Hand-over after the visit to the machine builder

The customer sells small machine tools, loaders and tool changers. They want an AC servo motor with a built-in absolute encoder, made under contract and sold under their own name. They need 20,000 a year at an ex-works cost of 95 euros or less.

**Ratings**
- 0.5 kW; 1.2 N m at stall, 5 N m peak, 6,000 rpm. Axes are horizontal, so no brake.
- Their amplifier gives 200 V three-phase, 3 A continuous and 13 A rms peak.
- Shaft load: 200 N radially, 15 mm from the mounting face, with 50 N axially either way. Bearings must last 10,000 h at full speed under both.
- At least 65,536 positions a turn. Turns must be counted while the machine is off, from its 6 V battery, at 20 µA or less.

**Fit**
- Standard 60 mm square face: pilot 50 h7, 3 mm high; four M5 screws on a 70 mm circle, put in from the motor's side, heads 8.5 mm.
- Plain shaft, 14 h6, ending 30 mm from the mounting face; the coupling grips the outer 25 mm.
- At most 125 mm behind the mounting face and 45 mm above the axis, nowhere wider than the face. At most 1.7 kg.
- Their power plug has four pins in a square at 5.08 mm pitch, and two M3 screws at opposite corners of an 8 x 24 mm rectangle. It must stand a 100 N pull.
- Their feedback plug is a ten-way round type on a keyed 16.6 mm barrel. It carries 5 V, a serial pair, the battery line and the shield.

**Surroundings**
- Cutting fluid and chips: IP67 with plugs mated, shaft opening included.
- Air up to 40 °C when running, storage down to -20 °C. The ratings apply on a 250 x 250 x 6 mm aluminium plate.

**Design reasoning**

**What the ratings ask of the winding**

At 6,000 rpm, 0.5 kW is 0.8 N m. Stall asks for 1.2 N m, so stall sets the heat and top speed sets the voltage.

I choose eight poles and twelve slots with one coil round each tooth. A distributed winding could use the magnets' field more fully, with a winding factor near 1 against 0.866, but its end turns cross each other and cost length. The stack is 56 mm outside, 31 mm in the bore and 47.6 mm long. With 188 turns a phase and about 0.9 T of useful field, the torque constant is 3/√2 x 2 x 188 x 0.866 x 0.9 T x 15.25 mm x 47.6 mm, or 0.45 N m/A. Stall then takes 2.7 A.

The amplifier brackets the turns. Below 42 a tooth, stall needs more than 3 A. The slot has room for 52, but the voltage between lines at top speed would be 180 V with warm magnets, more with cold ones. I take 47: 0.45 x 628 / √3 = 163 V. For 5 N m the straight-line current is 11 A, which leaves 2 A for saturation.

Separate tooth segments would pack more copper, but twelve pieces a layer must be joined and kept round. For the cost aim I stamp each layer as one ring and wind it by needle. That asks for a 2 mm slot opening and 1.75 mm between neighbouring coils, for a 1.5 mm needle. Paper liners stand 2 mm out of the stack and lap moulded end insulators. Each coil ends on two pins, and a ring-shaped board makes the phase links and the star point.

A phase is 188 turns of about 122 mm in 0.5 mm wire, or 2.0 ohm, so stall makes 3 x 2.7² x 2.0 = 44 W cold, and more when hot. The housing's sides can shed perhaps 16 W to still air, so most must go through the flange into the customer's plate. I therefore cast the winding in filled epoxy, which carries its heat to the body.

**A body squeezed between stator and bolt heads**

The M5 heads pass along the body's corners, which must be relieved. Between relief and stator only 1.4 mm of wall is left. A die-cast body with 1° of draft would change by 1.5 mm over its 84 mm length, more than that wall. An extrusion has no draft, and its reliefs and inner ribs come with the profile. I use 6063-T6, sawn, bored and milled. In steel the body would weigh almost three times as much, about 0.3 kg more.

The thin corners also rule out a shrink fit. Aluminium outgrows the iron by 0.05 mm between 20 and 105 °C, so that much interference is lost before any grip remains. At -20 °C it would mean 96 MPa of mean hoop stress, and the corners bend as well. I slide the stator in with 0.03 mm of play and bond it with epoxy cured at 60 °C. Mean stress at -20 °C is then 11e-6 x 80 x 70,000 = 62 MPa. I estimate 110 MPa at the corners, against a proof stress of 170. Peak torque loads the bond with only 0.02 MPa; the hot body pulling away from it is the real question, to be worked out and tested at 105 °C.

The seats for flange, stator and rear shield are bored in one chucking, because only 0.35 mm of air lies between rotor and stator.

**Rotor and bearings**

Magnets are bonded between small ribs on the core and bound with glass tape. They lie in two rows, staggered by 7.5°, half of the 15° cogging period. The key notch is 3.75° off a pole, so the second pack is the first turned over, and one die makes both. Two brass rings are drilled for balance.

The radial load puts 200 x 97 / 72.5 = 268 N on the front bearing and 68 N on the rear. With 155 N of thrust the front one carries 0.56 x 268 + 1.85 x 155 = 437 N. A 6202, rated at 7,650 N, lasts (7,650 / 437)³ million turns, about 15,000 h at 6,000 rpm; the slimmer 6002 gives about 7,000 and fails the brief. At the rear a 6000, rated at 4,550 N, carries 0.56 x 68 + 1.85 x 105 = 232 N and lasts about 21,000 h, and it passes through the stator's bore.

The front bearing locates the shaft. Its inner ring sits between a collar and a circlip, and a sprung keeper clamps its outer ring, since the aluminium seat loosens when warm. The rear outer ring slides, pushed forward by a wave spring: 50 N/mm x 1.8 mm = 90 N. Tolerances and warmth may take that down to 65 N, still above the 50 N thrust. An O-ring keeps the sliding ring from creeping round.

The C45 shaft is lightly loaded: about 13 MPa of bending in the circlip groove, or 52 with a notch factor of 4, against a fatigue limit near 250. The step up to its 14.95 mm seal track starts only 3.8 mm in front of the mounting face, so the coupling keeps its 25 mm. The lip runs at 4.7 m/s on warm steel, so the seal is FKM.

**An encoder without bearings**

An encoder with its own bearings and coupling, say 30 mm long, would start at 93.5 mm and with its cover pass 125 mm. I put a 26 mm reflective disc on the shaft's end and read it with two opposite heads, whose mean cancels a sideways shift. The price is that the disc must be centred on the turning shaft while its glue is wet. A ring magnet and two magnetic latches count turns on the battery, because the optical heads would draw far too much. The latches, their controller and the board's thermistor aren't in the model yet.

The disc's hub grows more than glass when warm, so the disc rests on a dry 15 mm land, with elastic adhesive outside it. Four pillars on the die-cast rear shield carry the board: two take screws, two take dowels.

**Sockets and leads**

Both sockets stand directly on top. A terminal box only 8 mm high under the feedback socket would reach 48 mm. The feedback socket is bought with its dust cap. The power socket follows the customer's pattern, so I mould it. Two brass posts hold it down and take the plug's screws, so a pull goes into metal.

Three power leads plug onto tabs on the ring board, and the fourth goes to a bare earth lug. Power wiring stays ahead of the rear shield's floor, signal wiring behind it.

**Assembly and service**

The stator is wound, soldered, tested and cast, then bonded in from the front. The power socket goes on and its leads are connected from the open rear. The rear shield follows, with spring and O-ring. The rotor, already in the front flange, enters from the front. Hub, disc, board and cover close the rear. The hot-surface sign is stuck on last.

Four screws open the encoder. The rotor comes out only after the hub, because the disc cannot pass the shield. The stator cannot be repaired, and a new board must learn the encoder's angle again.

**Check against the brief**

- Length: met, 111.8 mm of 125 behind the face, over the dust cap's tab. Height: met, 40.2 mm of 45. Width: met, 60 mm.
- Mass: met, under 1.5 kg of 1.7.
- Mounting face, shaft and plug patterns: met, with pilot 50 h7, bolts on 70, shaft 14 h6, pins at 5.08, posts on 8 x 24 and barrel 16.6 mm.
- Shaft loads: met, 52 MPa against 250. Bearing fatigue life: met by calculation, 15,000 h. Grease life near 100 °C isn't shown: a high-temperature grease must be specified for the 10,000 h, and tested.
- 1.2 N m at stall, in 40 °C air on the brief's plate: to be tested. I expect the body's rear near 100 °C, and a poor mount ends the duty through the board's thermistor at 105 °C. Metal that hot burns at a touch: a hot-surface sign on top of the body, in front of the power socket, warns the hand that reaches for the plugs, but the hazard stays open: the customer must be asked to guard the motor, and the manual has to say so.
- 5 N m peak: to be tested, for saturation and for the magnets.
- 0.5 kW at 6,000 rpm on 200 V: to be tested; the winding's inductive drop uses part of the margin.
- Positions a turn: met, by 22-bit heads. Battery: 15 µA expected, to be tested.
- Plug pull: met straight off the motor, 50 N a post, 11 MPa in its thread core, under a tenth of the brass's yield. A sideways pull also bends the posts: 50 N x 8 mm puts 300 MPa there if the base lends no support, so steel posts are to be worked out, then tested.
- IP67: to be tested, the shaft seal above all.
- -20 °C storage: to be tested on the bonded stator.
- Cost: not costed. The extruded body, one-ring layers and single rotor die serve it, but 95 euros at 20,000 a year must be checked before release.
- Without power the motor holds no load, as agreed.
- Customer's own name: open, a rating plate to carry it must be added.

design.py (build123d, millimetres) builds the pieces and their assembly, and ends with product, the parts list, where each made piece names the folder of its shop programs. Its other words: bodies: what moves as one, the first standing still; joins: how the copies of a body hold; joints: a tree, each at 0 in the pose drawn; cables: drawn only; order: each copy with the way it comes from, and how far; show: about six seconds of the product at work; stands: false if it is held, hung or bolted down; mounted: what a wall, door or bench holds; part_of: the larger machine; in_place: wound, tied or threaded where it sits; yearly: how many are made in a year; spec: the ratings, loads, sizes and flows of such a product; drives: what moves each axis; tolerances: datums, sizes and fits that matter, by piece. Part 1 of 2:

FILE: design.py
"""AC servo motor: 60 mm flange, 0.5 kW, 1.2 N m, 6000 rpm, absolute encoder, no brake."""
from math import copysign, cos, radians, sin, sqrt, tan

from build123d import *


# Round pieces are built along their own z, which points rearward in the motor; their y points up.
# Sizes that end in _AT are distances behind the mounting face.

M3, M2_5 = (3, 0.5), (2.5, 0.45)                    # threads: diameter, pitch
TIE_SCREW_L, SHORT_SCREW_L, SHIELD_SCREW_L, PLATE_SCREW_L = 10, 6, 12, 8

# Front flange: the standard face of the 60 mm servo frame
FRAME, FLANGE_T, CORNER_D, RIM_BREAK = 60, 6, 80, 0.5
AXIS_H = FRAME / 2
PILOT_D, PILOT_H, UNDERCUT = 50, 3, (1.2, 0.2)      # UNDERCUT: width and depth, at the pilot's root
BOLT_CIRCLE, BOLT_HOLE = 70, 5.5
TIE_PITCH, TIE_HOLE = (54, 32), 3.4                 # M3 screws at both ends of the body
NOTCH_W, NOTCH_DEPTH = 6.4, 3.8
SEAL_D, SEAL_W, SEAL_AT = 26, 4, -1.7
SEAL_STOP_D = 23.5
SPIGOT_D, SPIGOT_END, SPIGOT_BORE = 55.97, 11.5, 49.6
GROOVE_D, GROOVE_AT, GROOVE_W = 53.6, 7.8, 2
HOUSING_RING = (53, 1.5)                            # O-ring at both ends of the body
HUB_D, POCKET_AT = 40, 2
CAST_DRAFT, CORE_DRAFT, LEAD = 2, 3.2, 0.5          # LEAD: the chamfer that leads into a fit

# Bearings 6202 and 6000 (bore, outside, width, inner ring's outside) and what holds them
FRONT_BEARING, FRONT_BEARING_AT = (15, 35, 11, 21.4), 4
REAR_BEARING, REAR_BEARING_AT = (10, 26, 8, 15.1), 78
FRONT_JOURNAL_D, REAR_JOURNAL_D = 15.005, 10.005    # k5
FRONT_SEAT_D, REAR_SEAT_D = 34.99, 26.01            # M7 in front; in H6 the rear outer ring slides
RELIEF_D, RELIEF_DEPTH = 30, 0.4
KEEPER_D, KEEPER_BORE, KEEPER_T, KEEPER_EAR_R = 39, 30.5, 1, 3.3
KEEPER_SCREWS, KEEPER_SCREW_R, KEEPER_BOSS = 3, 20.5, (5.5, 48)     # KEEPER_BOSS: width, and diameter over all three
KEEPER_THREAD_L, KEEPER_DRILL_L, KEEPER_NIP = 6, 7.2, 0.2           # the ring stands proud by KEEPER_NIP, so that the keeper springs
SHAFT_CLIP_D, SHAFT_CLIP_T = 14.3, 1                # DIN 471 15
CLIP_PLAY = 0.1
CREEP_RING, CREEP_GROOVE = (26, 1.5), (28.5, 2)     # the O-ring that keeps the rear outer ring from creeping round
WAVE_OD, WAVE_ID, WAVE_T, WAVES, WAVE_TURNS = 25, 20.2, 0.35, 4, 3
WAVE_FREE, WAVE_ROOM = 4.8, 3                       # 50 N/mm: 90 N of preload, against a rated thrust of 50 N
FRONT_BEARING_END = FRONT_BEARING_AT + FRONT_BEARING[2]
HUB_END = FRONT_BEARING_END - KEEPER_NIP
CREEP_RING_AT, WAVE_AT = REAR_BEARING_AT + REAR_BEARING[2] / 2, REAR_BEARING_AT + REAR_BEARING[2]

# Body
BODY_W, BODY_L, BODY_EDGE_R = 59.7, 84, 1.2
BODY_FLAT, CORNER_RELIEF_R = 38.4, 5.5              # the reliefs clear the M5 mounting bolts
BODY_TOP, SEAM_AT = BODY_W / 2, FLANGE_T + BODY_L
BODY_BORE, WIRING_BORE, RAW_BORE, SHIELD_SEAT_L = 56, 54.5, 53.5, 4     # RAW_BORE: as extruded
FLUTE_D, FLUTE_R, FLUTE_ANGLES = 6, 24.9, (0, 180, 240)             # they key the potted stator, one way only
LUG_W, LUG_AT = 6, 81.5                             # four extruded ribs, left standing behind the stator
SHIELD_SCREW_R, SHIELD_SCREW_ANGLES = 22.5, (20, 160, 270)          # uneven, so that the shield fits one way
EARTH_R, EARTH_ANGLE = 20.5, -40
TIE_THREAD_L, TIE_DRILL_L = 9, 11.5
SIGN_AT, SIGN_R, SIGN_T = 42, 11.4, 0.15            # hot-surface sign on the top; SIGN_R: from its middle to its yellow corners
WINDOW, WINDOW_R = (12.4, 13), 2.2                  # under the power socket

# Stator: 12 slots
SHEET, LAYERS, STACK_AT = 0.35, 136, 24.4
STACK = SHEET * LAYERS
STACK_END = STACK_AT + STACK
STATOR_D, STATOR_BORE = 55.97, 31                   # a bonded slip fit: the body's corners are too thin for a shrink fit
TEETH, TOOTH_W, TOOTH_TURN = 12, 4.2, 15
TOOTH_PITCH = 360 / TEETH
SLOT_OPEN, TIP_R, SHOULDER_R, SLOT_FLOOR_R, SLOT_CORNER_R = 2, 16.4, 16.9, 24.6, 0.5
PEG_R, PEG_HOLE, PEG_D, PEG_L, PEGS = 25.8, 1.6, 1.4, 2, 3
LINER_T, LINER_LIP, LINER_OVER = 0.2, 1.1, 2        # the liner stands out of both ends of the stack
INSULATOR_D, REBATE, SADDLE_R = 53.4, 2.2, 0.8      # and laps the insulators, in a rebate round each slot
SADDLE_W, SADDLE_H = TOOTH_W + 2 * LINER_T, REBATE + SADDLE_R
LIP_R, LIP_W, LIP_H = (15.9, 17.1), 6.2, 5
WALL_R, WALL_W, WALL_H = 24.3, 9, 6.6
COIL_R, COIL_BUILD = (17.2, 24.1), (1.4, 3.25)      # room for 52 turns, and 1.75 between two coils for a 1.5 needle
WIRE_D, TURNS = 0.5, 47
PIN_L, PIN_FOOT, PIN_R, PIN_PITCH, PIN_HOLE = 6.5, 1.8, 25.4, 3, 1.3                # two terminal pins to a coil
PIN_W, PIN_D, PIN_SEAT = 0.7, 1, 0.92               # square, PIN_D over their corners, which bite into a round seat and anchor the wire
WRAP_ROOM = (5.4, 1.5)                              # the notch in the rear wall where the wire is wrapped round them
BOARD_KEY, BOARD_KEY_R, BOARD_KEY_ANGLE = (1.1, 2), 26, 240         # the board fits one way
RING_BOARD_D, RING_BOARD_BORE, RING_BOARD_T, RING_BOARD_NOTCH = 53.8, 34, 1.2, (7.4, 24.3)
RING_BOARD_AT = STACK_END + WALL_H
TAB_BLADE, TAB_SHOULDER, TAB_LEG_PITCH, TAB_LEG_HOLE = (0.8, 2.8, 6), (4.4, 1.4), 3, 1.2    # DIN 46244 tabs for U, V and W
PHASE_R, PHASE_TEETH, FIRST_TEETH = 20.8, (7, 1, 4), (6, 1, 5)      # where each tab stands, and the coil at which its phase enters
FLAG, FLAG_MOUTH = (3, 4.6, 7.6), (6.7, 6.1)        # their receptacles; FLAG_MOUTH: where the lead enters, aside and up
LEAD_WAY_W, LEAD_WAY_R = 6.8, 24.7                  # under the power socket
RESIN_COVER, RESIN_END, RESIN_PLAY = 0.8, 81, 0.1
RESIN_REAR_BORE, RESIN_STEP_AT = 33, 77.4           # room for the rear bearing's hub
MOULD_DRAFT, ROOT_R = 1, 0.3                        # of the moulded pieces

# Rotor: 8 poles in two staggered rows
POLES, STAGGER, ROW = 8, 7.5, STACK / 2
CORE_D, CORE_BORE, RIB_W, RIB_H = 25, 16.01, 0.7, 0.7
ROTOR_D, CROWN_R, MAGNET_PLAY, WRAP_T = 30, 6, 0.05, 0.15
MAGNET_L = 23.6                                     # the gap between the rows takes up the stacks' scatter
KEY_W, KEY_L, KEYWAY_DEPTH, KEY_NOTCH = 4, 45, 2.5, 1.8     # DIN 6885 A 4 x 4
BALANCE_D, BALANCE_BORE, BALANCE_W = 29.5, 16, 3.5

# Shaft
SHAFT_D, SHAFT_OUT, SHAFT_STEP_AT, SHAFT_STEP_L = 14, 30, -3.8, 0.9
CENTRE_D, CENTRE_DRILL, CENTRE_DEPTH = 5, 2.5, 5
SEAL_TRACK_D = 14.95                                # within the seal's 15 h11; the front bearing slides over it freely
COLLAR_D, CORE_SEAT_D, SHOULDER_D = 19, 16.03, 13
STUB_D, STUB_AT, SHAFT_END_AT = 7.98, 87.5, 94
STUB_THREAD_L, STUB_DRILL_L = 6, 8.5
COLLAR_END_AT, CORE_SEAT_END_AT = STACK_AT - BALANCE_W, STACK_END + BALANCE_W + 1

# Rear shield, from its seat in the body
SHIELD_AT = SEAM_AT - SHIELD_SEAT_L
SHIELD_D, SHIELD_BAND, SHIELD_STEP, SHIELD_RIM_BORE = SPIGOT_D, 1.85, 3.65, 48.6
SHIELD_CONE_D = SHIELD_D - 2 * (SHIELD_STEP - SHIELD_BAND)          # its 45 degree cone presses the O-ring on both body and cover
CORNER_RING = (SHIELD_SEAT_L - SHIELD_BAND) * (1 - sqrt(0.5))       # from the O-ring's middle to each of them
SHIELD_PILOT_D, SHIELD_H, SHIELD_HOLE, SHIELD_WALL = 51.4, 7.5, 13, 2
SHIELD_HUB_D, SHIELD_HUB_L, SHIELD_FLOOR = 31.5, SHIELD_AT - REAR_BEARING_AT, WAVE_AT + WAVE_ROOM - SHIELD_AT
SHIELD_RECESS_D, PILLAR_D, PILLAR_H = 28, 5.6, 4    # four pillars carry the encoder board
EARTH_WASHER = (6, 3.2, 0.4)                        # DIN 6798 A, without its teeth
TERMINAL_T, TERMINAL_TURN, TERMINAL_MOUTH = 0.7, EARTH_ANGLE + 20, (8, 1.4)    # the earth lead's ring terminal

# Encoder
ENCODER_HUB_D, ENCODER_HUB_BORE, ENCODER_HUB_DEPTH, ENCODER_HUB_WEB = 12, 8, 4.5, 2
DISC_SEAT_D, DISC_SEAT_T = 20, 1.5
DISC_LAND_D, BOND_LINE = 15, 0.15                   # the disc lies on a dry land; elastic glue round it lets the warm hub grow
DISC_D, DISC_BORE, DISC_T = 26, 12.1, 1
TURN_MAGNET = (12, 8, 1)                            # two poles, for the turn counter that the battery keeps awake
TURN_MAGNET_SEAT = TURN_MAGNET[1] - 2 * BOND_LINE
PILLAR_R, M2_5_HOLE = 19.5, 2.7
DOWEL, DOWEL_RIDGE_D = (2, 8), 2.1                  # ISO 8741: its grooved half grips the shield, its smooth half locates the board
DOWEL_ANGLES, DOWEL_PROUD, DOWEL_HOLE = (60, 215), 2.2, 2.1
ENCODER_BOARD_D, ENCODER_BOARD_HOLE, PCB_T = 46, 7.5, 1.6
SENSOR, SENSOR_R = (5, 5, 0.9), 10.5                # two opposite heads: their mean cancels any sideways shift of the disc
HEADER, HEADER_Y, PLUG, PLUG_IN, PLUG_PITCH = (10.75, 4.05, 4.25), -16, (8.75, 5.7, 3.2), 3.2, 1.25     # JST GH, 6 ways
ENCODER_BOARD_AT = SHIELD_AT + SHIELD_H + PILLAR_H

# Encoder cover
COVER_L, COVER_EAR, COVER_TOP, COVER_DRAFT, RECESS_R = 21, 4.5, 29.1, 0.5, 4
COVER_ROOM_D, COVER_END_T, COVER_WALL = 53, 2, 1.6
EAR_CORE_PITCH, EAR_CORE_D = (55.2, 21.4), 1.5      # four holes that core the ears' roots
TOP_POCKET, TOP_POCKET_PITCH, TOP_BOSS_R = (17.4, 7.6, 8), 27.2, 2.6        # under the socket's plate
LOW_POCKET = (7.5, 8, 18)                           # in the two lower corners
COVER_PORT_D, COVER_PILOT_HOLE, COVER_PILOT_DEPTH = 12, 2.1, 6.8
PORT_RING, PORT_RING_SEAT = (12, 1.5), (15.8, 1.15)                 # O-ring under the encoder socket

# Encoder socket and dust cap, both bought from the connector maker
SIGNAL_AT, PLATE, PLATE_R, PLATE_PITCH, PLATE_HOLE = 101, (20, 39, 2), 3, (13.4, 33.4), 2.7
BARREL_D, BARREL_BORE, BARREL_H, SOCKET_SPIGOT = 16.6, 13.4, 7.5, (11.8, 2.2)
SIGNAL_PITCH, SIGNAL_HOLE, SIGNAL_TAIL, SIGNAL_WELL = 2.4, 1.3, 3, (9.6, 1.4)
LATCH_Z, LATCH_W, LATCH_DEPTH = 2, 1.6, 0.5         # groove round the barrel, for the plug's latch and the cap's bead
CAP_D, CAP_H, CAP_TOP, CAP_EDGE_R, CAP_DRAFT = 19.8, 9.1, 1.4, 1.1, 1.5
TAB_R, TAB_ANGLE, TAB_TIP_R, TAB_HOLE, TAB_T, TAB_DROP = 11.8, 43, 2.3, 2, 1, 0.7

# Power socket
POWER_AT, PAD, PAD_R, PAD_SHIFT = 78.2, (21.4, 34, 2.4), 3.5, 0.6
BLOCKS, BLOCK_GAP, BLOCK_R, FLOOR_H, LOBE_R = (15.8, 32.6, 8), 16.8, 2.8, 3.4, 11
POST_SPOT, POST_D, POST_HEAD = (-4, 12), 4.9, 6.2
POST_SHANK, POST_HOLE, POST_THREAD_L, POST_DRILL_L = 6.5, 3.2, 3.5, 4.8
BLOCK_POCKET, BLOCK_POCKET_SPOT = (6.4, 4, 6.2), (3.2, 12.8)
INSERT, INSERT_H, INSERT_R, WAY_PITCH, WAY_W = (12, 12.6), 5.7, 0.6, 5.08, 4.1
INSERT_SEAT, INSERT_FLOOR, INSERT_KEY = 1, 1, (1.6, 1.4)            # INSERT_KEY: a cut corner, so that it fits one way
SKIRT_H, SKIRT_WALL, POTTING_DOWN, TAIL_DOWN = 1.2, 0.9, 0.8, 0.4   # the base's skirt is filled with epoxy
POWER_HOLE, CONTACT_PLAY = 2, 0.14
POWER_RING, POWER_CORD, POWER_GROOVE = (15.6, 18.4, 3), 1, (1.4, 0.8)       # O-ring under the base
POWER_LEAD_D, SIGNAL_LEAD_D = 1.3, 0.8
BOW_AT, BOW_HEIGHTS = 89.9, (22.8, 21.3)                            # the two front leads cross in the shield's wiring room


def polar(r, angle):
    return r * cos(radians(angle)), r * sin(radians(angle))


def slope(height, angle):
    return height * tan(radians(angle))


def corners(pitch):
    return [(i * pitch[0] / 2, j * pitch[1] / 2) for i, j in ((1, 1), (-1, 1), (-1, -1), (1, -1))]


def on_tooth(k, along, across=0):
    """A point of tooth k, in the upright frame of the stator."""
    p = Vector(along, across).rotate(Axis.Z, TOOTH_TURN + k * TOOTH_PITCH)
    return p.X, p.Y


TIE_SPOTS = corners(TIE_PITCH)
BOLT_SPOTS = [polar(BOLT_CIRCLE / 2, 45 + 90 * k) for k in range(4)]
FLUTE_SPOTS = [polar(FLUTE_R, a) for a in FLUTE_ANGLES]
PEG_SPOTS = [polar(PEG_R, k * 360 / PEGS) for k in range(PEGS)]
PIN_SPOTS = [on_tooth(k, PIN_R, side * PIN_PITCH / 2) for k in range(TEETH) for side in (-1, 1)]
TAB_LEG_SPOTS = [[on_tooth(k, PHASE_R, side * TAB_LEG_PITCH / 2) for side in (-1, 1)] for k in PHASE_TEETH]
PHASE_ANGLES = [TOOTH_TURN + k * TOOTH_PITCH for k in PHASE_TEETH]
KEEPER_ANGLES = [90 + k * 360 / KEEPER_SCREWS for k in range(KEEPER_SCREWS)]
KEEPER_SPOTS = [polar(KEEPER_SCREW_R, a) for a in KEEPER_ANGLES]
SHIELD_SCREW_SPOTS = [polar(SHIELD_SCREW_R, a) for a in SHIELD_SCREW_ANGLES]
BOARD_SCREW_SPOTS = [(PILLAR_R, 0), (-PILLAR_R, 0)]
DOWEL_SPOTS = [polar(PILLAR_R, a) for a in DOWEL_ANGLES]
EARTH_SPOT = polar(EARTH_R, EARTH_ANGLE)
POST_SPOTS = [POST_SPOT, (-POST_SPOT[0], -POST_SPOT[1])]
WAY_SPOTS = corners((WAY_PITCH, WAY_PITCH))
SIGNAL_SPOTS = [(row * SIGNAL_PITCH, (k - (n - 1) / 2) * SIGNAL_PITCH) for row, n in ((-1, 3), (0, 4), (1, 3)) for k in range(n)]


def half_section(*points):
    """(radius, z) points as a sketch to revolve about z."""
    with BuildSketch(Plane.XZ) as section:
        Polygon(*points, align=None)
    return section.sketch


def drafted(sketch, height, angle):
    """The sketch raised by height, or sunk if that is negative; its sides lean in by angle."""
    way = sketch.faces()[0].normal_at() * (1 if height > 0 else -1)
    solids = [Solid.extrude(face, way * abs(height)) for face in sketch.faces()]
    return [s.draft([f for f in s.faces() if abs(f.normal_at().dot(way)) < 0.5], Plane(sketch.faces()[0].center(), z_dir=way), angle) for s in solids]


def roots(part, *levels):
    """The inside corners where walls rise from the flat faces at these heights."""
    found = []
    for face in part.faces().filter_by(Plane.XY):
        if any(abs(face.center().Z - z) < 0.01 for z in levels):
            up = face.normal_at() * 0.05
            found += [e for e in face.edges() if any(part.is_inside(e @ 0.5 + up + (e % 0.5).cross(up) * side) for side in (1, -1))]
    return found


def blind_thread(d, pitch, thread_l, drill_l):
    """A tapped blind hole from z = 0 down, with its 140 degree drill point."""
    core = (d - pitch) / 2
    with BuildPart() as hole:
        revolve(half_section((0, 0), (d / 2, 0), (d / 2, -thread_l), (core, -thread_l), (core, -drill_l), (0, -drill_l - slope(core, 20))), Axis.Z)
    return hole.part


# ---------------------------------------------------------------- housing

def flange_plate(stock=0):
    """The square plate as the die forms it, with stock on both faces."""
    with BuildPart() as plate:
        with BuildSketch(Plane.XY.offset(FLANGE_T + stock), mode=Mode.PRIVATE) as square:
            Rectangle(FRAME, FRAME)
            Circle(CORNER_D / 2, mode=Mode.INTERSECT)
        add(drafted(square.sketch, -(FLANGE_T + 2 * stock), CAST_DRAFT))
        chamfer(plate.faces().sort_by(Axis.Z)[0].edges(), RIM_BREAK + stock)
        with BuildSketch(Plane.XY.offset(NOTCH_DEPTH), mode=Mode.PRIVATE) as floors:
            with Locations(*[(x + copysign(NOTCH_W, x), y) for x, y in TIE_SPOTS]):
                SlotCenterToCenter(2 * NOTCH_W, NOTCH_W)
        add(drafted(floors.sketch, -(NOTCH_DEPTH + 1), -3 * CAST_DRAFT), mode=Mode.SUBTRACT)
    return plate.part


def flange_pocket():
    """The cored ring between the bearing hub and the spigot, less the bosses for the keeper's screws."""
    inner = HUB_D / 2 + slope(HUB_END - POCKET_AT, CORE_DRAFT)
    outer = SPIGOT_BORE / 2 - slope(SPIGOT_END - POCKET_AT, CORE_DRAFT)
    run = slope(HUB_END + 2 - POCKET_AT, CORE_DRAFT)
    with BuildPart() as pocket:
        revolve(half_section((inner, POCKET_AT), (outer, POCKET_AT), (outer + run, HUB_END + 2), (inner - run, HUB_END + 2)), Axis.Z)
        with BuildSketch(Plane.XY.offset(HUB_END + 2), mode=Mode.PRIVATE) as bosses, PolarLocations(SPIGOT_BORE / 2, KEEPER_SCREWS, KEEPER_ANGLES[0]):
            Rectangle(SPIGOT_BORE - FRONT_SEAT_D, KEEPER_BOSS[0] - 2 * slope(2, CORE_DRAFT))
        add(drafted(bosses.sketch, -HUB_END - 2, -CORE_DRAFT), mode=Mode.SUBTRACT)
        fillet(pocket.edges().filter_by_position(Axis.Z, POCKET_AT - 0.1, HUB_END), 1)
    return pocket.part


def make_front_flange():
    pilot, spigot, seat, seal = PILOT_D / 2, SPIGOT_D / 2, FRONT_SEAT_D / 2, SEAL_D / 2
    floor, bosses, (width, depth) = FRONT_BEARING_AT - RELIEF_DEPTH, KEEPER_BOSS[1] / 2, UNDERCUT
    with BuildPart() as flange:
        add(flange_plate())
        revolve(half_section((0, -PILOT_H), (pilot - LEAD, -PILOT_H), (pilot, LEAD - PILOT_H), (pilot, -width), (pilot - depth, -width / 2), (pilot - depth, FLANGE_T),
                             (spigot, FLANGE_T), (spigot, GROOVE_AT), (GROOVE_D / 2, GROOVE_AT), (GROOVE_D / 2, GROOVE_AT + GROOVE_W), (spigot, GROOVE_AT + GROOVE_W),
                             (spigot, SPIGOT_END - LEAD), (spigot - LEAD, SPIGOT_END), (bosses, SPIGOT_END), (bosses, HUB_END), (0, HUB_END)), Axis.Z)
        add(flange_pocket(), mode=Mode.SUBTRACT)
        # Seal bore and bearing seat
        revolve(half_section((0, -PILOT_H), (seal + LEAD, -PILOT_H), (seal, LEAD - PILOT_H), (seal, SEAL_AT + SEAL_W), (SEAL_STOP_D / 2, SEAL_AT + SEAL_W),
                             (SEAL_STOP_D / 2, floor), (RELIEF_D / 2, floor), (RELIEF_D / 2, FRONT_BEARING_AT), (seat, FRONT_BEARING_AT),
                             (seat, HUB_END - LEAD), (seat + LEAD, HUB_END), (0, HUB_END)), Axis.Z, mode=Mode.SUBTRACT)
        with Locations(*[(x, y, HUB_END) for x, y in KEEPER_SPOTS]):
            add(blind_thread(*M2_5, KEEPER_THREAD_L, KEEPER_DRILL_L), mode=Mode.SUBTRACT)
        with BuildSketch():
            with Locations(*BOLT_SPOTS):
                Circle(BOLT_HOLE / 2)
            with Locations(*TIE_SPOTS):
                Circle(TIE_HOLE / 2)
        extrude(amount=FLANGE_T, mode=Mode.SUBTRACT)
    return flange.part


def keeper_outline():
    with BuildSketch() as outline:
        Circle(KEEPER_D / 2)
        with Locations(*KEEPER_SPOTS):
            Circle(KEEPER_EAR_R)
        fillet([v for v in outline.vertices() if abs(Vector(v).length - KEEPER_D / 2) < 0.01 and abs(v.Y) > 0.01], 2 * KEEPER_EAR_R)
    return outline.sketch


def make_bearing_keeper():
    """Clamps the front outer ring to its shoulder, also when the warm seat has let go of it."""
    with BuildPart() as keeper:
        with BuildSketch():
            add(keeper_outline())
            Circle(KEEPER_BORE / 2, mode=Mode.SUBTRACT)
            with Locations(*KEEPER_SPOTS):
                Circle(M2_5_HOLE / 2, mode=Mode.SUBTRACT)
        extrude(amount=KEEPER_T)
    return keeper.part


def body_outline(recessed=False):
    """The square with relieved corners; recessed: with room for the heads of the cover screws."""
    with BuildSketch() as outline:
        Rectangle(BODY_W, BODY_W)
        with GridLocations(BODY_FLAT + FRAME, BODY_FLAT + FRAME, 2, 2):
            RectangleRounded(FRAME, FRAME, CORNER_RELIEF_R, mode=Mode.SUBTRACT)
        if recessed:
            with GridLocations(*(p - 2 * RECESS_R + FRAME for p in TIE_PITCH), 2, 2):
                RectangleRounded(FRAME, FRAME, RECESS_R, mode=Mode.SUBTRACT)
        sharp = [v for v in outline.vertices() if max(abs(v.X), abs(v.Y)) > BODY_TOP - 0.01]
        if recessed:
            sharp += [v for v in outline.vertices() if abs(abs(v.X) - TIE_PITCH[0] / 2 + RECESS_R) < 0.01 and abs(v.Y) > BODY_FLAT / 2]
        fillet(sharp, BODY_EDGE_R)
    return outline.sketch


def body_void():
    """The bore as extruded, with three ribs for the rear shield's screws and one for the earth."""
    with BuildSketch() as void:
        Circle(RAW_BORE / 2)
        with Locations(*[Rot(0, 0, a) * Pos(r + LUG_W, 0) for r, a in (*[(SHIELD_SCREW_R, a) for a in SHIELD_SCREW_ANGLES], (EARTH_R, EARTH_ANGLE))]):
            SlotCenterToCenter(2 * LUG_W, LUG_W, mode=Mode.SUBTRACT)
        fillet([v for v in void.vertices() if Vector(v).length > RAW_BORE / 2 - 0.01 and abs(v.Y) > 0.01], 1)
    return void.sketch


def make_body():
    bore, wiring, step, lugs, seat = BODY_BORE / 2, WIRING_BORE / 2, STACK_END - FLANGE_T, LUG_AT - FLANGE_T, BODY_L - SHIELD_SEAT_L
    top = Plane((0, BODY_TOP, POWER_AT - FLANGE_T), x_dir=(0, 0, 1), z_dir=(0, 1, 0))
    with BuildPart() as body:
        with BuildSketch():
            add(body_outline())
            add(body_void(), mode=Mode.SUBTRACT)
        extrude(amount=BODY_L)
        revolve(half_section((0, 0), (bore + LEAD, 0), (bore, 2 * LEAD), (bore, step), (wiring, step), (wiring, lugs), (0, lugs)), Axis.Z, mode=Mode.SUBTRACT)
        revolve(half_section((0, seat), (bore, seat), (bore, BODY_L - 0.3), (bore + 0.3, BODY_L), (0, BODY_L)), Axis.Z, mode=Mode.SUBTRACT)
        with BuildSketch(Plane.XY.offset(lugs)), Locations(*SHIELD_SCREW_SPOTS, EARTH_SPOT):
            Circle(M3[0] / 2)
        extrude(amount=seat - lugs, mode=Mode.SUBTRACT)
        with BuildSketch(Plane.XY.offset(step)), Locations(*FLUTE_SPOTS):
            Circle(FLUTE_D / 2)
        extrude(amount=seat - step, mode=Mode.SUBTRACT)
        with Locations(Plane.XY.offset(BODY_L), Plane.XY.rotated((180, 0, 0))), Locations(*TIE_SPOTS):
            add(blind_thread(*M3, TIE_THREAD_L, TIE_DRILL_L), mode=Mode.SUBTRACT)
        with BuildSketch(top):
            RectangleRounded(*WINDOW, WINDOW_R)
            with Locations(*POST_SPOTS):
                Circle(M3[0] / 2)
        extrude(amount=-10, mode=Mode.SUBTRACT)
    return body.part


def shield_pocket():
    """The cored wiring room between the bearing hub and the rim, round three screw bosses."""
    floor = SHIELD_H - SHIELD_WALL
    inner = SHIELD_HUB_D / 2 + slope(SHIELD_HUB_L + floor, CORE_DRAFT)
    outer = SHIELD_RIM_BORE / 2 - slope(floor, 2 * CORE_DRAFT)
    depth = SHIELD_HUB_L + floor + 1
    with BuildPart() as pocket:
        revolve(half_section((inner, floor), (outer, floor), (outer + slope(depth, 2 * CORE_DRAFT), floor - depth), (inner - slope(depth, CORE_DRAFT), floor - depth)), Axis.Z)
        with BuildSketch(Plane.XY.offset(-LEAD), mode=Mode.PRIVATE) as bosses:
            with Locations(*[Rot(0, 0, a) * Pos(SHIELD_SCREW_R + LUG_W / 2, 0) for a in SHIELD_SCREW_ANGLES]):
                SlotCenterToCenter(LUG_W, LUG_W - 0.4)
        add(drafted(bosses.sketch, floor + 2 * LEAD, -1.5 * CORE_DRAFT), mode=Mode.SUBTRACT)
        fillet([e for e in pocket.edges().filter_by_position(Axis.Z, floor - 0.1, floor + 0.1)], 0.8)
    return pocket.part


def shield_pillars(stock=0):
    """Two for the encoder board's screws and two for its dowels."""
    with BuildSketch(Plane.XY.offset(SHIELD_H + PILLAR_H + stock)) as tops, Locations(*BOARD_SCREW_SPOTS, *DOWEL_SPOTS):
        Circle(PILLAR_D / 2 - slope(stock, CORE_DRAFT))
    return drafted(tops.sketch, -PILLAR_H - stock, -CORE_DRAFT)


def make_rear_shield():
    rim, pilot, seat, recess, hub = SHIELD_D / 2, SHIELD_PILOT_D / 2, REAR_SEAT_D / 2, SHIELD_RECESS_D / 2, SHIELD_HUB_D / 2 + 2
    web, groove, (root, width) = SHIELD_FLOOR + SHIELD_WALL, CREEP_RING_AT - SHIELD_AT, CREEP_GROOVE
    with BuildPart() as shield:
        revolve(half_section((seat + LEAD, -SHIELD_HUB_L), (hub, -SHIELD_HUB_L), (hub, 0), (rim - 0.3, 0), (rim, 0.3), (rim, SHIELD_BAND),
                             (SHIELD_CONE_D / 2, SHIELD_STEP), (pilot, SHIELD_STEP), (pilot, SHIELD_H - 0.3), (pilot - 0.3, SHIELD_H),
                             (recess + LEAD, SHIELD_H), (recess, web), (SHIELD_HOLE / 2, web), (SHIELD_HOLE / 2, SHIELD_FLOOR), (seat, SHIELD_FLOOR),
                             (seat, groove + width / 2), (root / 2, groove + width / 2), (root / 2, groove - width / 2), (seat, groove - width / 2),
                             (seat, LEAD - SHIELD_HUB_L)), Axis.Z)
        add(shield_pillars())
        fillet(roots(shield.part, SHIELD_H, web), LEAD)
        add(shield_pocket(), mode=Mode.SUBTRACT)
        with BuildSketch():
            with Locations(*SHIELD_SCREW_SPOTS):
                Circle(TIE_HOLE / 2)
            with Locations(*BOARD_SCREW_SPOTS):
                Circle(M2_5[0] / 2)
            with Locations(*DOWEL_SPOTS):
                Circle(DOWEL[0] / 2)
        extrude(amount=SHIELD_H + PILLAR_H, mode=Mode.SUBTRACT)
    return shield.part


def cover_room():
    """The round room for the encoder; four lands at the screw recesses centre the cover on the shield."""
    with BuildPart() as room:
        with BuildSketch() as mouth:
            Circle(COVER_ROOM_D / 2)
            with Locations(*TIE_SPOTS):
                Circle(RECESS_R + COVER_WALL - 0.05, mode=Mode.SUBTRACT)
            fillet(mouth.vertices(), 3)
        extrude(amount=COVER_L - COVER_END_T, taper=COVER_DRAFT)
        fillet(room.faces().sort_by(Axis.Z)[-1].edges(), 0.8)
    return room.part


def cover_top_cores():
    """What the mould's slide forms in the top: port, O-ring seat, screw holes and two pockets."""
    top = Plane((0, COVER_TOP, SIGNAL_AT - SEAM_AT), x_dir=(0, 0, 1), z_dir=(0, 1, 0))
    with BuildPart() as cores:
        with BuildSketch(top, mode=Mode.PRIVATE) as pockets:
            with GridLocations(1, TOP_POCKET_PITCH, 1, 2):
                RectangleRounded(*TOP_POCKET[:2], 0.8)
            with GridLocations(*(p + 2 * TOP_BOSS_R for p in PLATE_PITCH), 2, 2):
                RectangleRounded(4 * TOP_BOSS_R, 4 * TOP_BOSS_R, TOP_BOSS_R, mode=Mode.SUBTRACT)
        add(drafted(pockets.sketch, -TOP_POCKET[2], MOULD_DRAFT))
        Cylinder(COVER_ROOM_D / 2 + COVER_WALL, 2 * COVER_L, mode=Mode.SUBTRACT)
        with BuildSketch(top, mode=Mode.PRIVATE) as port:
            Circle(COVER_PORT_D / 2)
        add(drafted(port.sketch, -5, MOULD_DRAFT))
        with BuildSketch(top):
            Circle(PORT_RING_SEAT[0] / 2)
        extrude(amount=-PORT_RING_SEAT[1])
        with BuildSketch(top):
            with Locations(*corners(PLATE_PITCH)):
                Circle(COVER_PILOT_HOLE / 2)
        extrude(amount=-COVER_PILOT_DEPTH)
    return cores.part


def make_encoder_cover():
    with BuildPart() as cover:
        add(drafted(body_outline(recessed=True), COVER_L, COVER_DRAFT))
        fillet(cover.faces().sort_by(Axis.Z)[-1].edges(), 0.4)
        add(drafted(body_outline(), COVER_EAR, COVER_DRAFT))
        split(bisect_by=Plane.XZ.offset(-COVER_TOP), keep=Keep.TOP)
        add(cover_room(), mode=Mode.SUBTRACT)
        add(cover_top_cores(), mode=Mode.SUBTRACT)
        # The two lower corners are cored outside the O-ring
        with BuildSketch(mode=Mode.PRIVATE) as pockets:
            with GridLocations(BODY_FLAT - 2 * COVER_WALL - LOW_POCKET[0], 1, 2, 1), Locations((0, COVER_WALL - BODY_TOP)):
                Rectangle(*LOW_POCKET[:2], align=(Align.CENTER, Align.MIN))
            Circle(BODY_BORE / 2 + 0.2, mode=Mode.SUBTRACT)
            fillet(pockets.vertices(), 0.7)
        add(drafted(pockets.sketch, LOW_POCKET[2], COVER_DRAFT), mode=Mode.SUBTRACT)
        fillet(roots(cover.part, LOW_POCKET[2]), ROOT_R)
        with BuildSketch():
            with Locations(*TIE_SPOTS):
                Circle(TIE_HOLE / 2)
        extrude(amount=COVER_EAR, mode=Mode.SUBTRACT)
        with BuildSketch(), Locations(*corners(EAR_CORE_PITCH)):
            Circle(EAR_CORE_D / 2)
        extrude(amount=COVER_EAR - 1.2, mode=Mode.SUBTRACT)
    return cover.part


# ---------------------------------------------------------------- stator

def slot_side():
    """One side of the slot that lies along x: tooth tip, shoulder and floor corner."""
    on_flank = [Vector(r, -TOOTH_W / 2).rotate(Axis.Z, TOOTH_PITCH / 2) for r in (SHOULDER_R, SLOT_FLOOR_R)]
    return [(TIP_R, SLOT_OPEN / 2), *((p.X, p.Y) for p in on_flank)]


SLOT_APEX = (SLOT_FLOOR_R / cos(radians(TOOTH_PITCH / 2)), 0)


def slot_outline():
    side = [(STATOR_BORE / 2 - 1, SLOT_OPEN / 2), *slot_side()]
    with BuildSketch() as slot:
        Polygon(*[(x, -y) for x, y in side], SLOT_APEX, *side[::-1], align=None)
        fillet([v for v in slot.vertices() if v.X > TIP_R + 0.1], SLOT_CORNER_R)
    return slot.sketch


def make_stator_lamination():
    with BuildPart() as lamination:
        with BuildSketch():
            Circle(STATOR_D / 2)
            Circle(STATOR_BORE / 2, mode=Mode.SUBTRACT)
            with PolarLocations(0, TEETH, TOOTH_PITCH / 2):
                add(slot_outline(), mode=Mode.SUBTRACT)
            with Locations(*PEG_SPOTS):
                Circle(PEG_HOLE / 2, mode=Mode.SUBTRACT)
        extrude(amount=SHEET)
    return lamination.part


def liner_corners():
    """The liner's outer face, from lip to lip, before its corners are rounded."""
    tip, shoulder, floor = (Vector(p) for p in slot_side())
    side = [(p.X, p.Y) for p in (shoulder + (tip - shoulder).normalized() * LINER_LIP, shoulder, floor)]
    return [*[(x, -y) for x, y in side], SLOT_APEX, *side[::-1]]


def make_slot_liner():
    with BuildPart() as liner:
        with BuildSketch():
            with BuildLine():
                FilletPolyline(*liner_corners(), radius=SLOT_CORNER_R)
                offset(amount=LINER_T, side=Side.LEFT)
            make_face()
        extrude(amount=STACK + 2 * LINER_OVER, dir=(0, 0, 1))
    return liner.part


def insulator_tooth():
    """Saddle, inner lip and outer wall that guide one coil's end turns. Below them lies the liner's rebate."""
    with BuildPart() as tooth:
        with BuildSketch(Plane.YZ.offset(LIP_R[1] - 0.2)) as saddle:
            Rectangle(SADDLE_W, SADDLE_H, align=(Align.CENTER, Align.MIN))
            fillet(saddle.vertices().group_by(Axis.Y)[-1], SADDLE_R)
        extrude(amount=WALL_R - LIP_R[1] + 0.4)
        split(bisect_by=Plane.XY.offset(REBATE))
        with BuildSketch(Plane.XY.offset(REBATE)), Locations((sum(LIP_R) / 2, 0)):
            RectangleRounded(LIP_R[1] - LIP_R[0], LIP_W, 0.3)
        extrude(amount=LIP_H - REBATE, taper=MOULD_DRAFT)
        with BuildSketch(Plane.XY.offset(SADDLE_H)):
            with Locations((WALL_R, 0)):
                Rectangle(5, WALL_W, align=(Align.MIN, Align.CENTER))
            Circle(INSULATOR_D / 2, mode=Mode.INTERSECT)
        extrude(amount=WALL_H - SADDLE_H, taper=MOULD_DRAFT)
    return tooth.part


def insulator_foot(liner=0):
    """The outline that lies on the stack, with the stack's own slots; liner: as far as the liners' inside."""
    with BuildSketch() as foot:
        Circle(INSULATOR_D / 2)
        RegularPolygon(LIP_R[0], TEETH, major_radius=False, rotation=TOOTH_PITCH / 2, mode=Mode.SUBTRACT)
        with PolarLocations(0, TEETH, TOOTH_PITCH / 2):
            add(offset(slot_outline(), -liner, mode=Mode.PRIVATE) if liner else slot_outline(), mode=Mode.SUBTRACT)
    return foot.sketch


def make_front_insulator():
    with BuildPart() as insulator:
        extrude(insulator_foot(), REBATE)
        with BuildSketch(Plane.XY.offset(REBATE)):
            Circle(INSULATOR_D / 2)
            RegularPolygon(WALL_R, TEETH, major_radius=False, rotation=TOOTH_PITCH / 2, mode=Mode.SUBTRACT)
        extrude(amount=SADDLE_H - REBATE)
        with PolarLocations(0, TEETH):
            add(insulator_tooth())
        with BuildSketch(), Locations(*PEG_SPOTS):
            Circle(PEG_D / 2)
        extrude(amount=-PEG_L)
    return insulator.part


def make_rear_insulator():
    """The same form, with seats for the terminal pins, a key for the board and a way for the socket's leads."""
    width, depth = WRAP_ROOM
    top_tooth = round((90 - TOOTH_TURN - TOOTH_PITCH / 2) / TOOTH_PITCH)
    with BuildPart() as insulator:
        add(make_front_insulator())
        with BuildSketch(Plane.XY.offset(WALL_H)), PolarLocations(PIN_R, TEETH):
            Rectangle(3, width)
        extrude(amount=-depth, mode=Mode.SUBTRACT)
        with BuildSketch(Plane.XY.offset(SADDLE_H)):
            with Locations(*[Rot(0, 0, k * TOOTH_PITCH) * Pos(PIN_R, side * (width / 2 + 1)) for k, side in ((top_tooth, 1), (top_tooth + 1, -1))]):
                Rectangle(3, 2)
        extrude(amount=WALL_H, mode=Mode.SUBTRACT)
        with BuildSketch(Plane.XY.offset(PIN_FOOT)), PolarLocations(PIN_R, TEETH), GridLocations(1, PIN_PITCH, 1, 2):
            Circle(PIN_SEAT / 2)
        extrude(amount=WALL_H, mode=Mode.SUBTRACT)
        with BuildSketch(Plane.XY.offset(SADDLE_H)), PolarLocations(BOARD_KEY_R, 1, BOARD_KEY_ANGLE - TOOTH_TURN):
            RectangleRounded(*BOARD_KEY, ROOT_R)
        extrude(amount=WALL_H + RING_BOARD_T + LEAD - SADDLE_H, taper=MOULD_DRAFT)
    return insulator.part


def make_coil():
    """The winding of the tooth that lies along x, about the middle of the stack; each end is wrapped twice round its pin."""
    window, wrap = (SADDLE_W, STACK + 2 * SADDLE_H), Plane.XY.offset(ROW + WALL_H - WRAP_ROOM[1] + 0.2)
    with BuildPart() as coil:
        for r, build in zip(COIL_R, COIL_BUILD):
            with BuildSketch(Plane.YZ.offset(r)):
                RectangleRounded(window[0] + 2 * build, window[1] + 2 * build, SADDLE_R + build)
        loft(ruled=True)
        with BuildSketch(Plane.YZ):
            RectangleRounded(*window, SADDLE_R)
        extrude(amount=STATOR_D, mode=Mode.SUBTRACT)
        with BuildSketch(wrap), Locations((PIN_R - PIN_D / 2 - 0.2, 0)), GridLocations(1, PIN_PITCH, 1, 2):
            Rectangle(1.2, WIRE_D, align=(Align.MAX, Align.CENTER))
        extrude(amount=WIRE_D)
        with BuildSketch(wrap), Locations((PIN_R, 0)), GridLocations(1, PIN_PITCH, 1, 2):
            Circle(PIN_D / 2 + WIRE_D)
            Circle(PIN_D / 2 + 0.02, mode=Mode.SUBTRACT)
        extrude(amount=2 * WIRE_D)
    return coil.part


def make_terminal_pin():
    with BuildPart() as pin:
        Box(PIN_W, PIN_W, PIN_L, align=(Align.CENTER, Align.CENTER, Align.MIN))
        chamfer(pin.edges().filter_by(Plane.XY), 0.15)
    return pin.part


def make_phase_tab():
    """z = 0 lies on the connection board."""
    thick, width, length = TAB_BLADE
    with BuildPart() as tab:
        with BuildSketch(Plane.YZ) as outline:
            Rectangle(width, TAB_SHOULDER[1] + length, align=(Align.CENTER, Align.MIN))
            chamfer(outline.vertices().group_by(Axis.Y)[-1], LEAD)
            Rectangle(*TAB_SHOULDER, align=(Align.CENTER, Align.MIN))
            with GridLocations(TAB_LEG_PITCH, 1, 2, 1):
                Rectangle(thick, RING_BOARD_T + LEAD, align=(Align.CENTER, Align.MAX))
        extrude(amount=thick / 2, both=True)
    return tab.part


def ring_board_outline():
    with BuildSketch() as outline:
        Circle(RING_BOARD_D / 2)
        with Locations((0, RING_BOARD_NOTCH[1])):   # the socket's two front leads pass here
            Rectangle(RING_BOARD_NOTCH[0], 5, align=(Align.CENTER, Align.MIN), mode=Mode.SUBTRACT)
        with PolarLocations(BOARD_KEY_R - BOARD_KEY[0] / 2 - 0.4, 1, BOARD_KEY_ANGLE):
            Rectangle(5, BOARD_KEY[1] + 0.4, align=(Align.MIN, Align.CENTER), mode=Mode.SUBTRACT)
        fillet([v for v in outline.vertices() if Vector(v).length < RING_BOARD_D / 2 - 1], 0.6)
        Circle(RING_BOARD_BORE / 2, mode=Mode.SUBTRACT)
    return outline.sketch


def make_connection_board():
    with BuildPart() as board:
        with BuildSketch():
            add(ring_board_outline())
            with Locations(*PIN_SPOTS):
                Circle(PIN_HOLE / 2, mode=Mode.SUBTRACT)
            with Locations(*[spot for legs in TAB_LEG_SPOTS for spot in legs]):
                Circle(TAB_LEG_HOLE / 2, mode=Mode.SUBTRACT)
        extrude(amount=RING_BOARD_T)
    return board.part


def make_winding_resin():
    """Vacuum-cast in a mould of its own, poured from the front. It buries coils, pins and board, and leaves the stack's
    skin and the three tabs bare. The stepped mandrel draws out to the rear."""
    bore, out, rear = STATOR_BORE / 2, STATOR_D / 2, (WIRING_BORE - RESIN_PLAY) / 2
    low, high = (-SADDLE_H - build - RESIN_COVER for build in COIL_BUILD)
    step, end, board = RESIN_STEP_AT - STACK_AT, RESIN_END - STACK_AT, RING_BOARD_AT - STACK_AT
    upright, front_end, rear_end = Rot(0, 0, -TOOTH_TURN), Rot(180, 0, 0), Pos(0, 0, STACK)
    with BuildPart() as resin:
        revolve(half_section((bore, low), (COIL_R[0], low), (COIL_R[1], high), (out, high), (out, STACK), (rear, STACK), (rear, end),
                             (RESIN_REAR_BORE / 2, end), (RESIN_REAR_BORE / 2, step), (bore, step)), Axis.Z)
        with BuildSketch(Plane.XY.offset(STACK)), Locations(upright), Locations(*FLUTE_SPOTS):      # keys for the body's flutes
            Circle((FLUTE_D - RESIN_PLAY) / 2)
        extrude(amount=end - STACK)
        ridge, flank = LEAD_WAY_R / cos(radians(TOOTH_PITCH / 2)), slope(LEAD_WAY_W / 2, TOOTH_PITCH / 2)
        with BuildSketch(Plane.XY.offset(STACK + SADDLE_H)), Locations(upright):                    # the way for the socket's two front leads
            Polygon((0, ridge), (LEAD_WAY_W / 2, ridge - flank), (LEAD_WAY_W / 2, out), (-LEAD_WAY_W / 2, out), (-LEAD_WAY_W / 2, ridge - flank), align=None)
        extrude(amount=end, mode=Mode.SUBTRACT)
        # What it is cast round
        with BuildSketch():
            Circle(out + 1)
            with PolarLocations(0, TEETH, TOOTH_PITCH / 2):
                add(offset(slot_outline(), -LINER_T - 0.01, mode=Mode.PRIVATE), mode=Mode.SUBTRACT)
        extrude(amount=STACK, mode=Mode.SUBTRACT)
        with Locations(front_end):
            add(make_front_insulator(), mode=Mode.SUBTRACT)
        with Locations(rear_end):
            add(make_rear_insulator(), mode=Mode.SUBTRACT)
        with BuildSketch(Plane.XY.offset(-REBATE), Plane.XY.offset(STACK)):
            add(insulator_foot(LINER_T + 0.01))
        extrude(amount=REBATE, mode=Mode.SUBTRACT)
        with Locations((0, 0, ROW)), PolarLocations(0, TEETH):
            add(make_coil(), mode=Mode.SUBTRACT)
        with BuildSketch(Plane.XY.offset(STACK + PIN_FOOT)), Locations(upright), Locations(*PIN_SPOTS):
            Circle(PIN_D / 2 + 0.04)
        extrude(amount=PIN_L, mode=Mode.SUBTRACT)
        with BuildSketch(Plane.XY.offset(board)), Locations(upright):
            add(ring_board_outline())
        extrude(amount=RING_BOARD_T, mode=Mode.SUBTRACT)
        with Locations(*[Rot(0, 0, k * TOOTH_PITCH) * Pos(PHASE_R, 0, board + RING_BOARD_T) for k in PHASE_TEETH]):
            add(make_phase_tab(), mode=Mode.SUBTRACT)
    return resin.part

# ---------------------------------------------------------------- rotor

def make_shaft():
    """z = 0 lies in the mounting face."""
    out, front, collar, seat = SHAFT_D / 2, FRONT_JOURNAL_D / 2, COLLAR_D / 2, CORE_SEAT_D / 2
    track, shoulder, rear, stub = SEAL_TRACK_D / 2, SHOULDER_D / 2, REAR_JOURNAL_D / 2, STUB_D / 2
    groove_at, drill = FRONT_BEARING_AT - SHAFT_CLIP_T - CLIP_PLAY, CENTRE_DRILL / 2
    with BuildPart() as shaft:
        revolve(half_section((0, CENTRE_DEPTH + slope(drill, 20) - SHAFT_OUT), (drill, CENTRE_DEPTH - SHAFT_OUT), (drill, slope(CENTRE_D / 2 - drill, 60) - SHAFT_OUT),
                             (CENTRE_D / 2, -SHAFT_OUT), (out - LEAD, -SHAFT_OUT), (out, LEAD - SHAFT_OUT), (out, SHAFT_STEP_AT), (track, SHAFT_STEP_AT + SHAFT_STEP_L),
                             (track, groove_at), (SHAFT_CLIP_D / 2, groove_at), (SHAFT_CLIP_D / 2, FRONT_BEARING_AT), (front, FRONT_BEARING_AT),
                             (front, FRONT_BEARING_END), (collar, FRONT_BEARING_END), (collar, COLLAR_END_AT), (seat, COLLAR_END_AT),
                             (seat, CORE_SEAT_END_AT - LEAD), (seat - LEAD, CORE_SEAT_END_AT), (shoulder, CORE_SEAT_END_AT), (shoulder, REAR_BEARING_AT),
                             (rear, REAR_BEARING_AT), (rear, STUB_AT - LEAD), (rear - LEAD, STUB_AT), (stub, STUB_AT),
                             (stub, SHAFT_END_AT - LEAD), (stub - LEAD, SHAFT_END_AT), (0, SHAFT_END_AT)), Axis.Z)
        with Locations((0, 0, SHAFT_END_AT)):
            add(blind_thread(*M3, STUB_THREAD_L, STUB_DRILL_L), mode=Mode.SUBTRACT)
        with BuildSketch(Plane((0, CORE_BORE / 2 - KEYWAY_DEPTH, STACK_AT + ROW), x_dir=(0, 0, 1), z_dir=(0, 1, 0))):
            SlotOverall(KEY_L, KEY_W)
        extrude(amount=KEY_W, mode=Mode.SUBTRACT)
    return shaft.part


def make_key():
    with BuildPart() as key:
        with BuildSketch():
            SlotOverall(KEY_L, KEY_W)
        extrude(amount=KEY_W)
    return key.part


def make_rotor_lamination():
    """The key notch stands half the stagger off a pole: the second stack is turned over."""
    with BuildPart() as lamination:
        with BuildSketch():
            Circle(CORE_D / 2)
            with PolarLocations(CORE_D / 2, POLES, 180 / POLES):
                RectangleRounded(2 * RIB_H, RIB_W, 0.2)
            Circle(CORE_BORE / 2, mode=Mode.SUBTRACT)
            with PolarLocations(CORE_BORE / 2, 1, STAGGER / 2):
                RectangleRounded(2 * KEY_NOTCH, KEY_W + CLIP_PLAY, 0.2, mode=Mode.SUBTRACT)
        extrude(amount=SHEET)
    return lamination.part


def make_magnet():
    """Thick at the crown and thin at the edges, for low cogging."""
    with BuildPart() as magnet:
        with BuildSketch():
            with Locations((ROTOR_D / 2 - CROWN_R, 0)):
                Circle(CROWN_R)
            Circle(CORE_D / 2 + 0.02, mode=Mode.SUBTRACT)
            with Locations(((RIB_W / 2 + MAGNET_PLAY) / sin(radians(180 / POLES)), 0)):
                Polygon((0, 0), polar(ROTOR_D, -180 / POLES), polar(ROTOR_D, 180 / POLES), align=None, mode=Mode.INTERSECT)
        extrude(amount=MAGNET_L)
    return magnet.part


def make_magnet_wrap():
    """Glass tape, drawn tight from crown to crown."""
    with BuildPart() as wrap:
        for reach, mode in ((CROWN_R + WRAP_T, Mode.ADD), (CROWN_R, Mode.SUBTRACT)):
            with BuildSketch():
                RegularPolygon(ROTOR_D / 2 - CROWN_R, POLES)
                offset(amount=reach)
            extrude(amount=MAGNET_L, mode=mode)
    return wrap.part


def make_balance_ring():
    with BuildPart() as ring:
        with BuildSketch():
            Circle(BALANCE_D / 2)
            Circle(BALANCE_BORE / 2, mode=Mode.SUBTRACT)
        extrude(amount=BALANCE_W)
        chamfer(ring.edges().filter_by(GeomType.CIRCLE), 0.4)
    return ring.part


# ---------------------------------------------------------------- encoder

def make_encoder_hub():
    """z = 0 bears on the shaft's end, and is the level of the disc's seat."""
    out, bore, seat, neck = ENCODER_HUB_D / 2, ENCODER_HUB_BORE / 2, DISC_SEAT_D / 2, TURN_MAGNET_SEAT / 2
    with BuildPart() as hub:
        revolve(half_section((bore + 0.3, -ENCODER_HUB_DEPTH), (out, -ENCODER_HUB_DEPTH), (out, -DISC_SEAT_T), (seat, -DISC_SEAT_T),
                             (seat, -BOND_LINE), (DISC_LAND_D / 2 + LEAD, -BOND_LINE), (DISC_LAND_D / 2, 0), (out, 0),
                             (out, DISC_T - 0.3), (out - 0.3, DISC_T), (neck, DISC_T), (neck, ENCODER_HUB_WEB - 0.3), (neck - 0.3, ENCODER_HUB_WEB),
                             (TIE_HOLE / 2, ENCODER_HUB_WEB), (TIE_HOLE / 2, 0), (bore, 0), (bore, 0.3 - ENCODER_HUB_DEPTH)), Axis.Z)
    return hub.part


def ring(outside, bore, width):
    with BuildPart() as part:
        with BuildSketch():
            Circle(outside / 2)
            Circle(bore / 2, mode=Mode.SUBTRACT)
        extrude(amount=width)
    return part.part


def make_code_disc():
    return ring(DISC_D, DISC_BORE, DISC_T)


def make_encoder_board():
    with BuildPart() as board:
        with BuildSketch():
            Circle(ENCODER_BOARD_D / 2)
            Circle(ENCODER_BOARD_HOLE / 2, mode=Mode.SUBTRACT)      # the key reaches the hub's screw through it
            with Locations(*BOARD_SCREW_SPOTS):
                Circle(M2_5_HOLE / 2, mode=Mode.SUBTRACT)
            with Locations(*DOWEL_SPOTS):
                Circle(DOWEL_HOLE / 2, mode=Mode.SUBTRACT)
        extrude(amount=PCB_T)
    return board.part


def make_optical_sensor():
    with BuildPart() as sensor:
        Box(*SENSOR, align=(Align.CENTER, Align.CENTER, Align.MAX))
    return sensor.part


def make_encoder_header():
    """Its mouth looks toward -y."""
    with BuildPart() as header:
        Box(*HEADER, align=(Align.CENTER, Align.CENTER, Align.MIN))
        with Locations((0, -HEADER[1] / 2, HEADER[2] / 2)):
            Box(PLUG[0] - 0.04, PLUG_IN, PLUG[2], align=(Align.CENTER, Align.MIN, Align.CENTER), mode=Mode.SUBTRACT)
    return header.part


def make_harness_plug():
    with BuildPart() as plug:
        Box(*PLUG, align=(Align.CENTER, Align.MAX, Align.CENTER))
        with BuildSketch(Plane.XZ.offset(PLUG[1])), GridLocations(PLUG_PITCH, 1, 6, 1):
            Circle(SIGNAL_LEAD_D / 2 + 0.05)
        extrude(amount=-1, mode=Mode.SUBTRACT)
    return plug.part


# ---------------------------------------------------------------- sockets (upright; x along the motor)

def make_encoder_socket():
    mouth, neck = PLATE[2] + BARREL_H, BARREL_D / 2 - slope(BARREL_H - LEAD, COVER_DRAFT)
    with BuildPart() as socket:
        with BuildSketch():
            RectangleRounded(*PLATE[:2], PLATE_R)
        extrude(amount=PLATE[2], taper=MOULD_DRAFT)
        # Keyed barrel for the ten-way round plug, and a spigot into the cover
        revolve(half_section((0, PLATE[2]), (BARREL_D / 2, PLATE[2]), (neck, mouth - LEAD), (neck - LEAD, mouth), (0, mouth)), Axis.Z)
        with BuildSketch(Plane.XY.offset(mouth), mode=Mode.PRIVATE) as bore:
            Circle(BARREL_BORE / 2)
            with Locations((-BARREL_BORE / 2, 0)):
                RectangleRounded(2, 1.6, 0.3, mode=Mode.SUBTRACT)
        add(drafted(bore.sketch, -BARREL_H, COVER_DRAFT), mode=Mode.SUBTRACT)
        with BuildSketch(mode=Mode.PRIVATE) as spigot:
            Circle(SOCKET_SPIGOT[0] / 2)
        add(drafted(spigot.sketch, -SOCKET_SPIGOT[1], 2 * MOULD_DRAFT))
        with BuildSketch(Plane.XY.offset(-SOCKET_SPIGOT[1])):           # a well for the epoxy that seals the contacts
            Circle(SIGNAL_WELL[0] / 2)
        extrude(amount=SIGNAL_WELL[1], taper=2 * MOULD_DRAFT, mode=Mode.SUBTRACT)
        fillet(roots(socket.part, PLATE[2], 0, SIGNAL_WELL[1] - SOCKET_SPIGOT[1]), ROOT_R)
        with BuildSketch(Plane.XY.offset(PLATE[2] + LATCH_Z)):
            Circle(BARREL_D / 2 + LEAD)
            Circle(BARREL_D / 2 - LATCH_DEPTH, mode=Mode.SUBTRACT)
        extrude(amount=LATCH_W, mode=Mode.SUBTRACT)
        with BuildSketch():
            with Locations(*SIGNAL_SPOTS):
                Circle(SIGNAL_HOLE / 2)
            with Locations(*corners(PLATE_PITCH)):
                Circle(PLATE_HOLE / 2)
        extrude(amount=PLATE[2], both=True, mode=Mode.SUBTRACT)
    return socket.part


def make_dust_cap():
    grip, reach, bead = BARREL_D / 2, CAP_D / 2 - 2, LATCH_DEPTH - 0.05
    with BuildPart() as cap:
        with BuildSketch():
            Circle(CAP_D / 2)
        extrude(amount=CAP_H, taper=CAP_DRAFT)
        fillet(cap.faces().sort_by(Axis.Z)[-1].edges(), CAP_EDGE_R)
        with BuildSketch(Plane.XY.offset(CAP_H - TAB_DROP)) as tab:     # pull tab
            Polygon((reach - 1, -2.3 * TAB_TIP_R), (TAB_R + 2 * TAB_TIP_R, 0), (reach - 1, 2.3 * TAB_TIP_R), align=None)
            fillet(tab.vertices().sort_by(Axis.X)[-1], TAB_TIP_R)
            with Locations((TAB_R, 0)):
                Circle(TAB_HOLE / 2, mode=Mode.SUBTRACT)
        extrude(amount=-TAB_T)
        depth = CAP_H - CAP_TOP
        # The bore, with a bead that snaps into the barrel's groove
        revolve(half_section((0, 0), (grip + LEAD, 0), (grip, LEAD), (grip, LATCH_Z), (grip - bead, LATCH_Z + bead), (grip - bead, LATCH_Z + LATCH_W - bead),
                             (grip, LATCH_Z + LATCH_W), (grip - slope(depth - LATCH_Z - LATCH_W, COVER_DRAFT), depth), (0, depth)), Axis.Z, mode=Mode.SUBTRACT)
        fillet(roots(cap.part, depth), LEAD)
        fillet(roots(cap.part, CAP_H - TAB_DROP - TAB_T), ROOT_R)
    return cap.part


def insert_corner(play):
    """The corner that is cut off the insert's foot, and left standing in its seat."""
    x, y, leg = -INSERT[0] / 2 - 0.2, -INSERT[1] / 2 - 0.2, INSERT_KEY[0] + 0.2 + play
    with BuildSketch() as corner:
        Polygon((x, y), (x + leg, y), (x, y + leg), align=None)
    return corner.sketch


def potting_outline():
    with BuildSketch() as outline:
        RectangleRounded(INSERT[0] - 2 * SKIRT_WALL, INSERT[1] - 2 * SKIRT_WALL, WINDOW_R - SKIRT_WALL)
    return outline.sketch


def make_power_socket_base():
    width, depth = POWER_GROOVE
    with BuildPart() as base:
        with BuildSketch(), Locations((PAD_SHIFT, 0)):
            RectangleRounded(*PAD[:2], PAD_R)
        extrude(amount=PAD[2], taper=2 * MOULD_DRAFT)
        with BuildSketch(Plane.XY.offset(PAD[2])):
            RectangleRounded(*BLOCKS[:2], BLOCK_R)
        extrude(amount=BLOCKS[2] - PAD[2], taper=MOULD_DRAFT)
        fillet(roots(base.part, PAD[2]), ROOT_R)
        with BuildSketch(Plane.XY.offset(BLOCKS[2]), mode=Mode.PRIVATE) as gap:
            Rectangle(2 * BLOCKS[0], BLOCK_GAP)
        add(drafted(gap.sketch, FLOOR_H - BLOCKS[2], MOULD_DRAFT), mode=Mode.SUBTRACT)
        fillet(roots(base.part, FLOOR_H), ROOT_R)
        with BuildSketch(Plane.XY.offset(PAD[2])):                      # the lobe keys the plug
            Circle(LOBE_R)
            with Locations((LOBE_R + INSERT[0] / 2 + 1, 0)):
                Rectangle(2 * LOBE_R, BLOCK_GAP - 1, mode=Mode.INTERSECT)
        extrude(amount=FLOOR_H - PAD[2])
        # The insert's seat, and under it the skirt that locates in the body's window and holds the potting
        with BuildSketch(Plane.XY.offset(INSERT_SEAT)):
            RectangleRounded(INSERT[0] + 0.2, INSERT[1] + 0.2, INSERT_R)
        extrude(amount=FLOOR_H - INSERT_SEAT, mode=Mode.SUBTRACT)
        with BuildSketch(Plane.XY.offset(INSERT_SEAT)):
            add(insert_corner(0))
        extrude(amount=INSERT_KEY[1] - 0.2)
        with BuildSketch():
            RectangleRounded(*INSERT, WINDOW_R)
        extrude(amount=-SKIRT_H)
        with BuildSketch(Plane.XY.offset(-SKIRT_H)):
            add(potting_outline())
        extrude(amount=SKIRT_H + INSERT_SEAT, mode=Mode.SUBTRACT)
        with BuildSketch(), Locations(*POST_SPOTS):
            Circle(POST_HOLE / 2)
        extrude(amount=BLOCKS[2], mode=Mode.SUBTRACT)
        with BuildSketch(Plane.XY.offset(BLOCKS[2]), mode=Mode.PRIVATE) as seats, Locations(*POST_SPOTS):
            Circle(POST_D / 2 + 0.12)
        add(drafted(seats.sketch, -POST_HEAD, COVER_DRAFT), mode=Mode.SUBTRACT)
        # Underside: O-ring groove and a pocket in each block
        with BuildSketch():
            RectangleRounded(POWER_RING[0] + width, POWER_RING[1] + width, POWER_RING[2] + width / 2)
            RectangleRounded(POWER_RING[0] - width, POWER_RING[1] - width, POWER_RING[2] - width / 2, mode=Mode.SUBTRACT)
        extrude(amount=depth, mode=Mode.SUBTRACT)
        with BuildSketch(mode=Mode.PRIVATE) as pockets, Locations(Vector(BLOCK_POCKET_SPOT), -Vector(BLOCK_POCKET_SPOT)):
            RectangleRounded(*BLOCK_POCKET[:2], 1)
        add(drafted(pockets.sketch, BLOCK_POCKET[2], MOULD_DRAFT), mode=Mode.SUBTRACT)
        fillet(roots(base.part, BLOCK_POCKET[2]), LEAD)
    return base.part
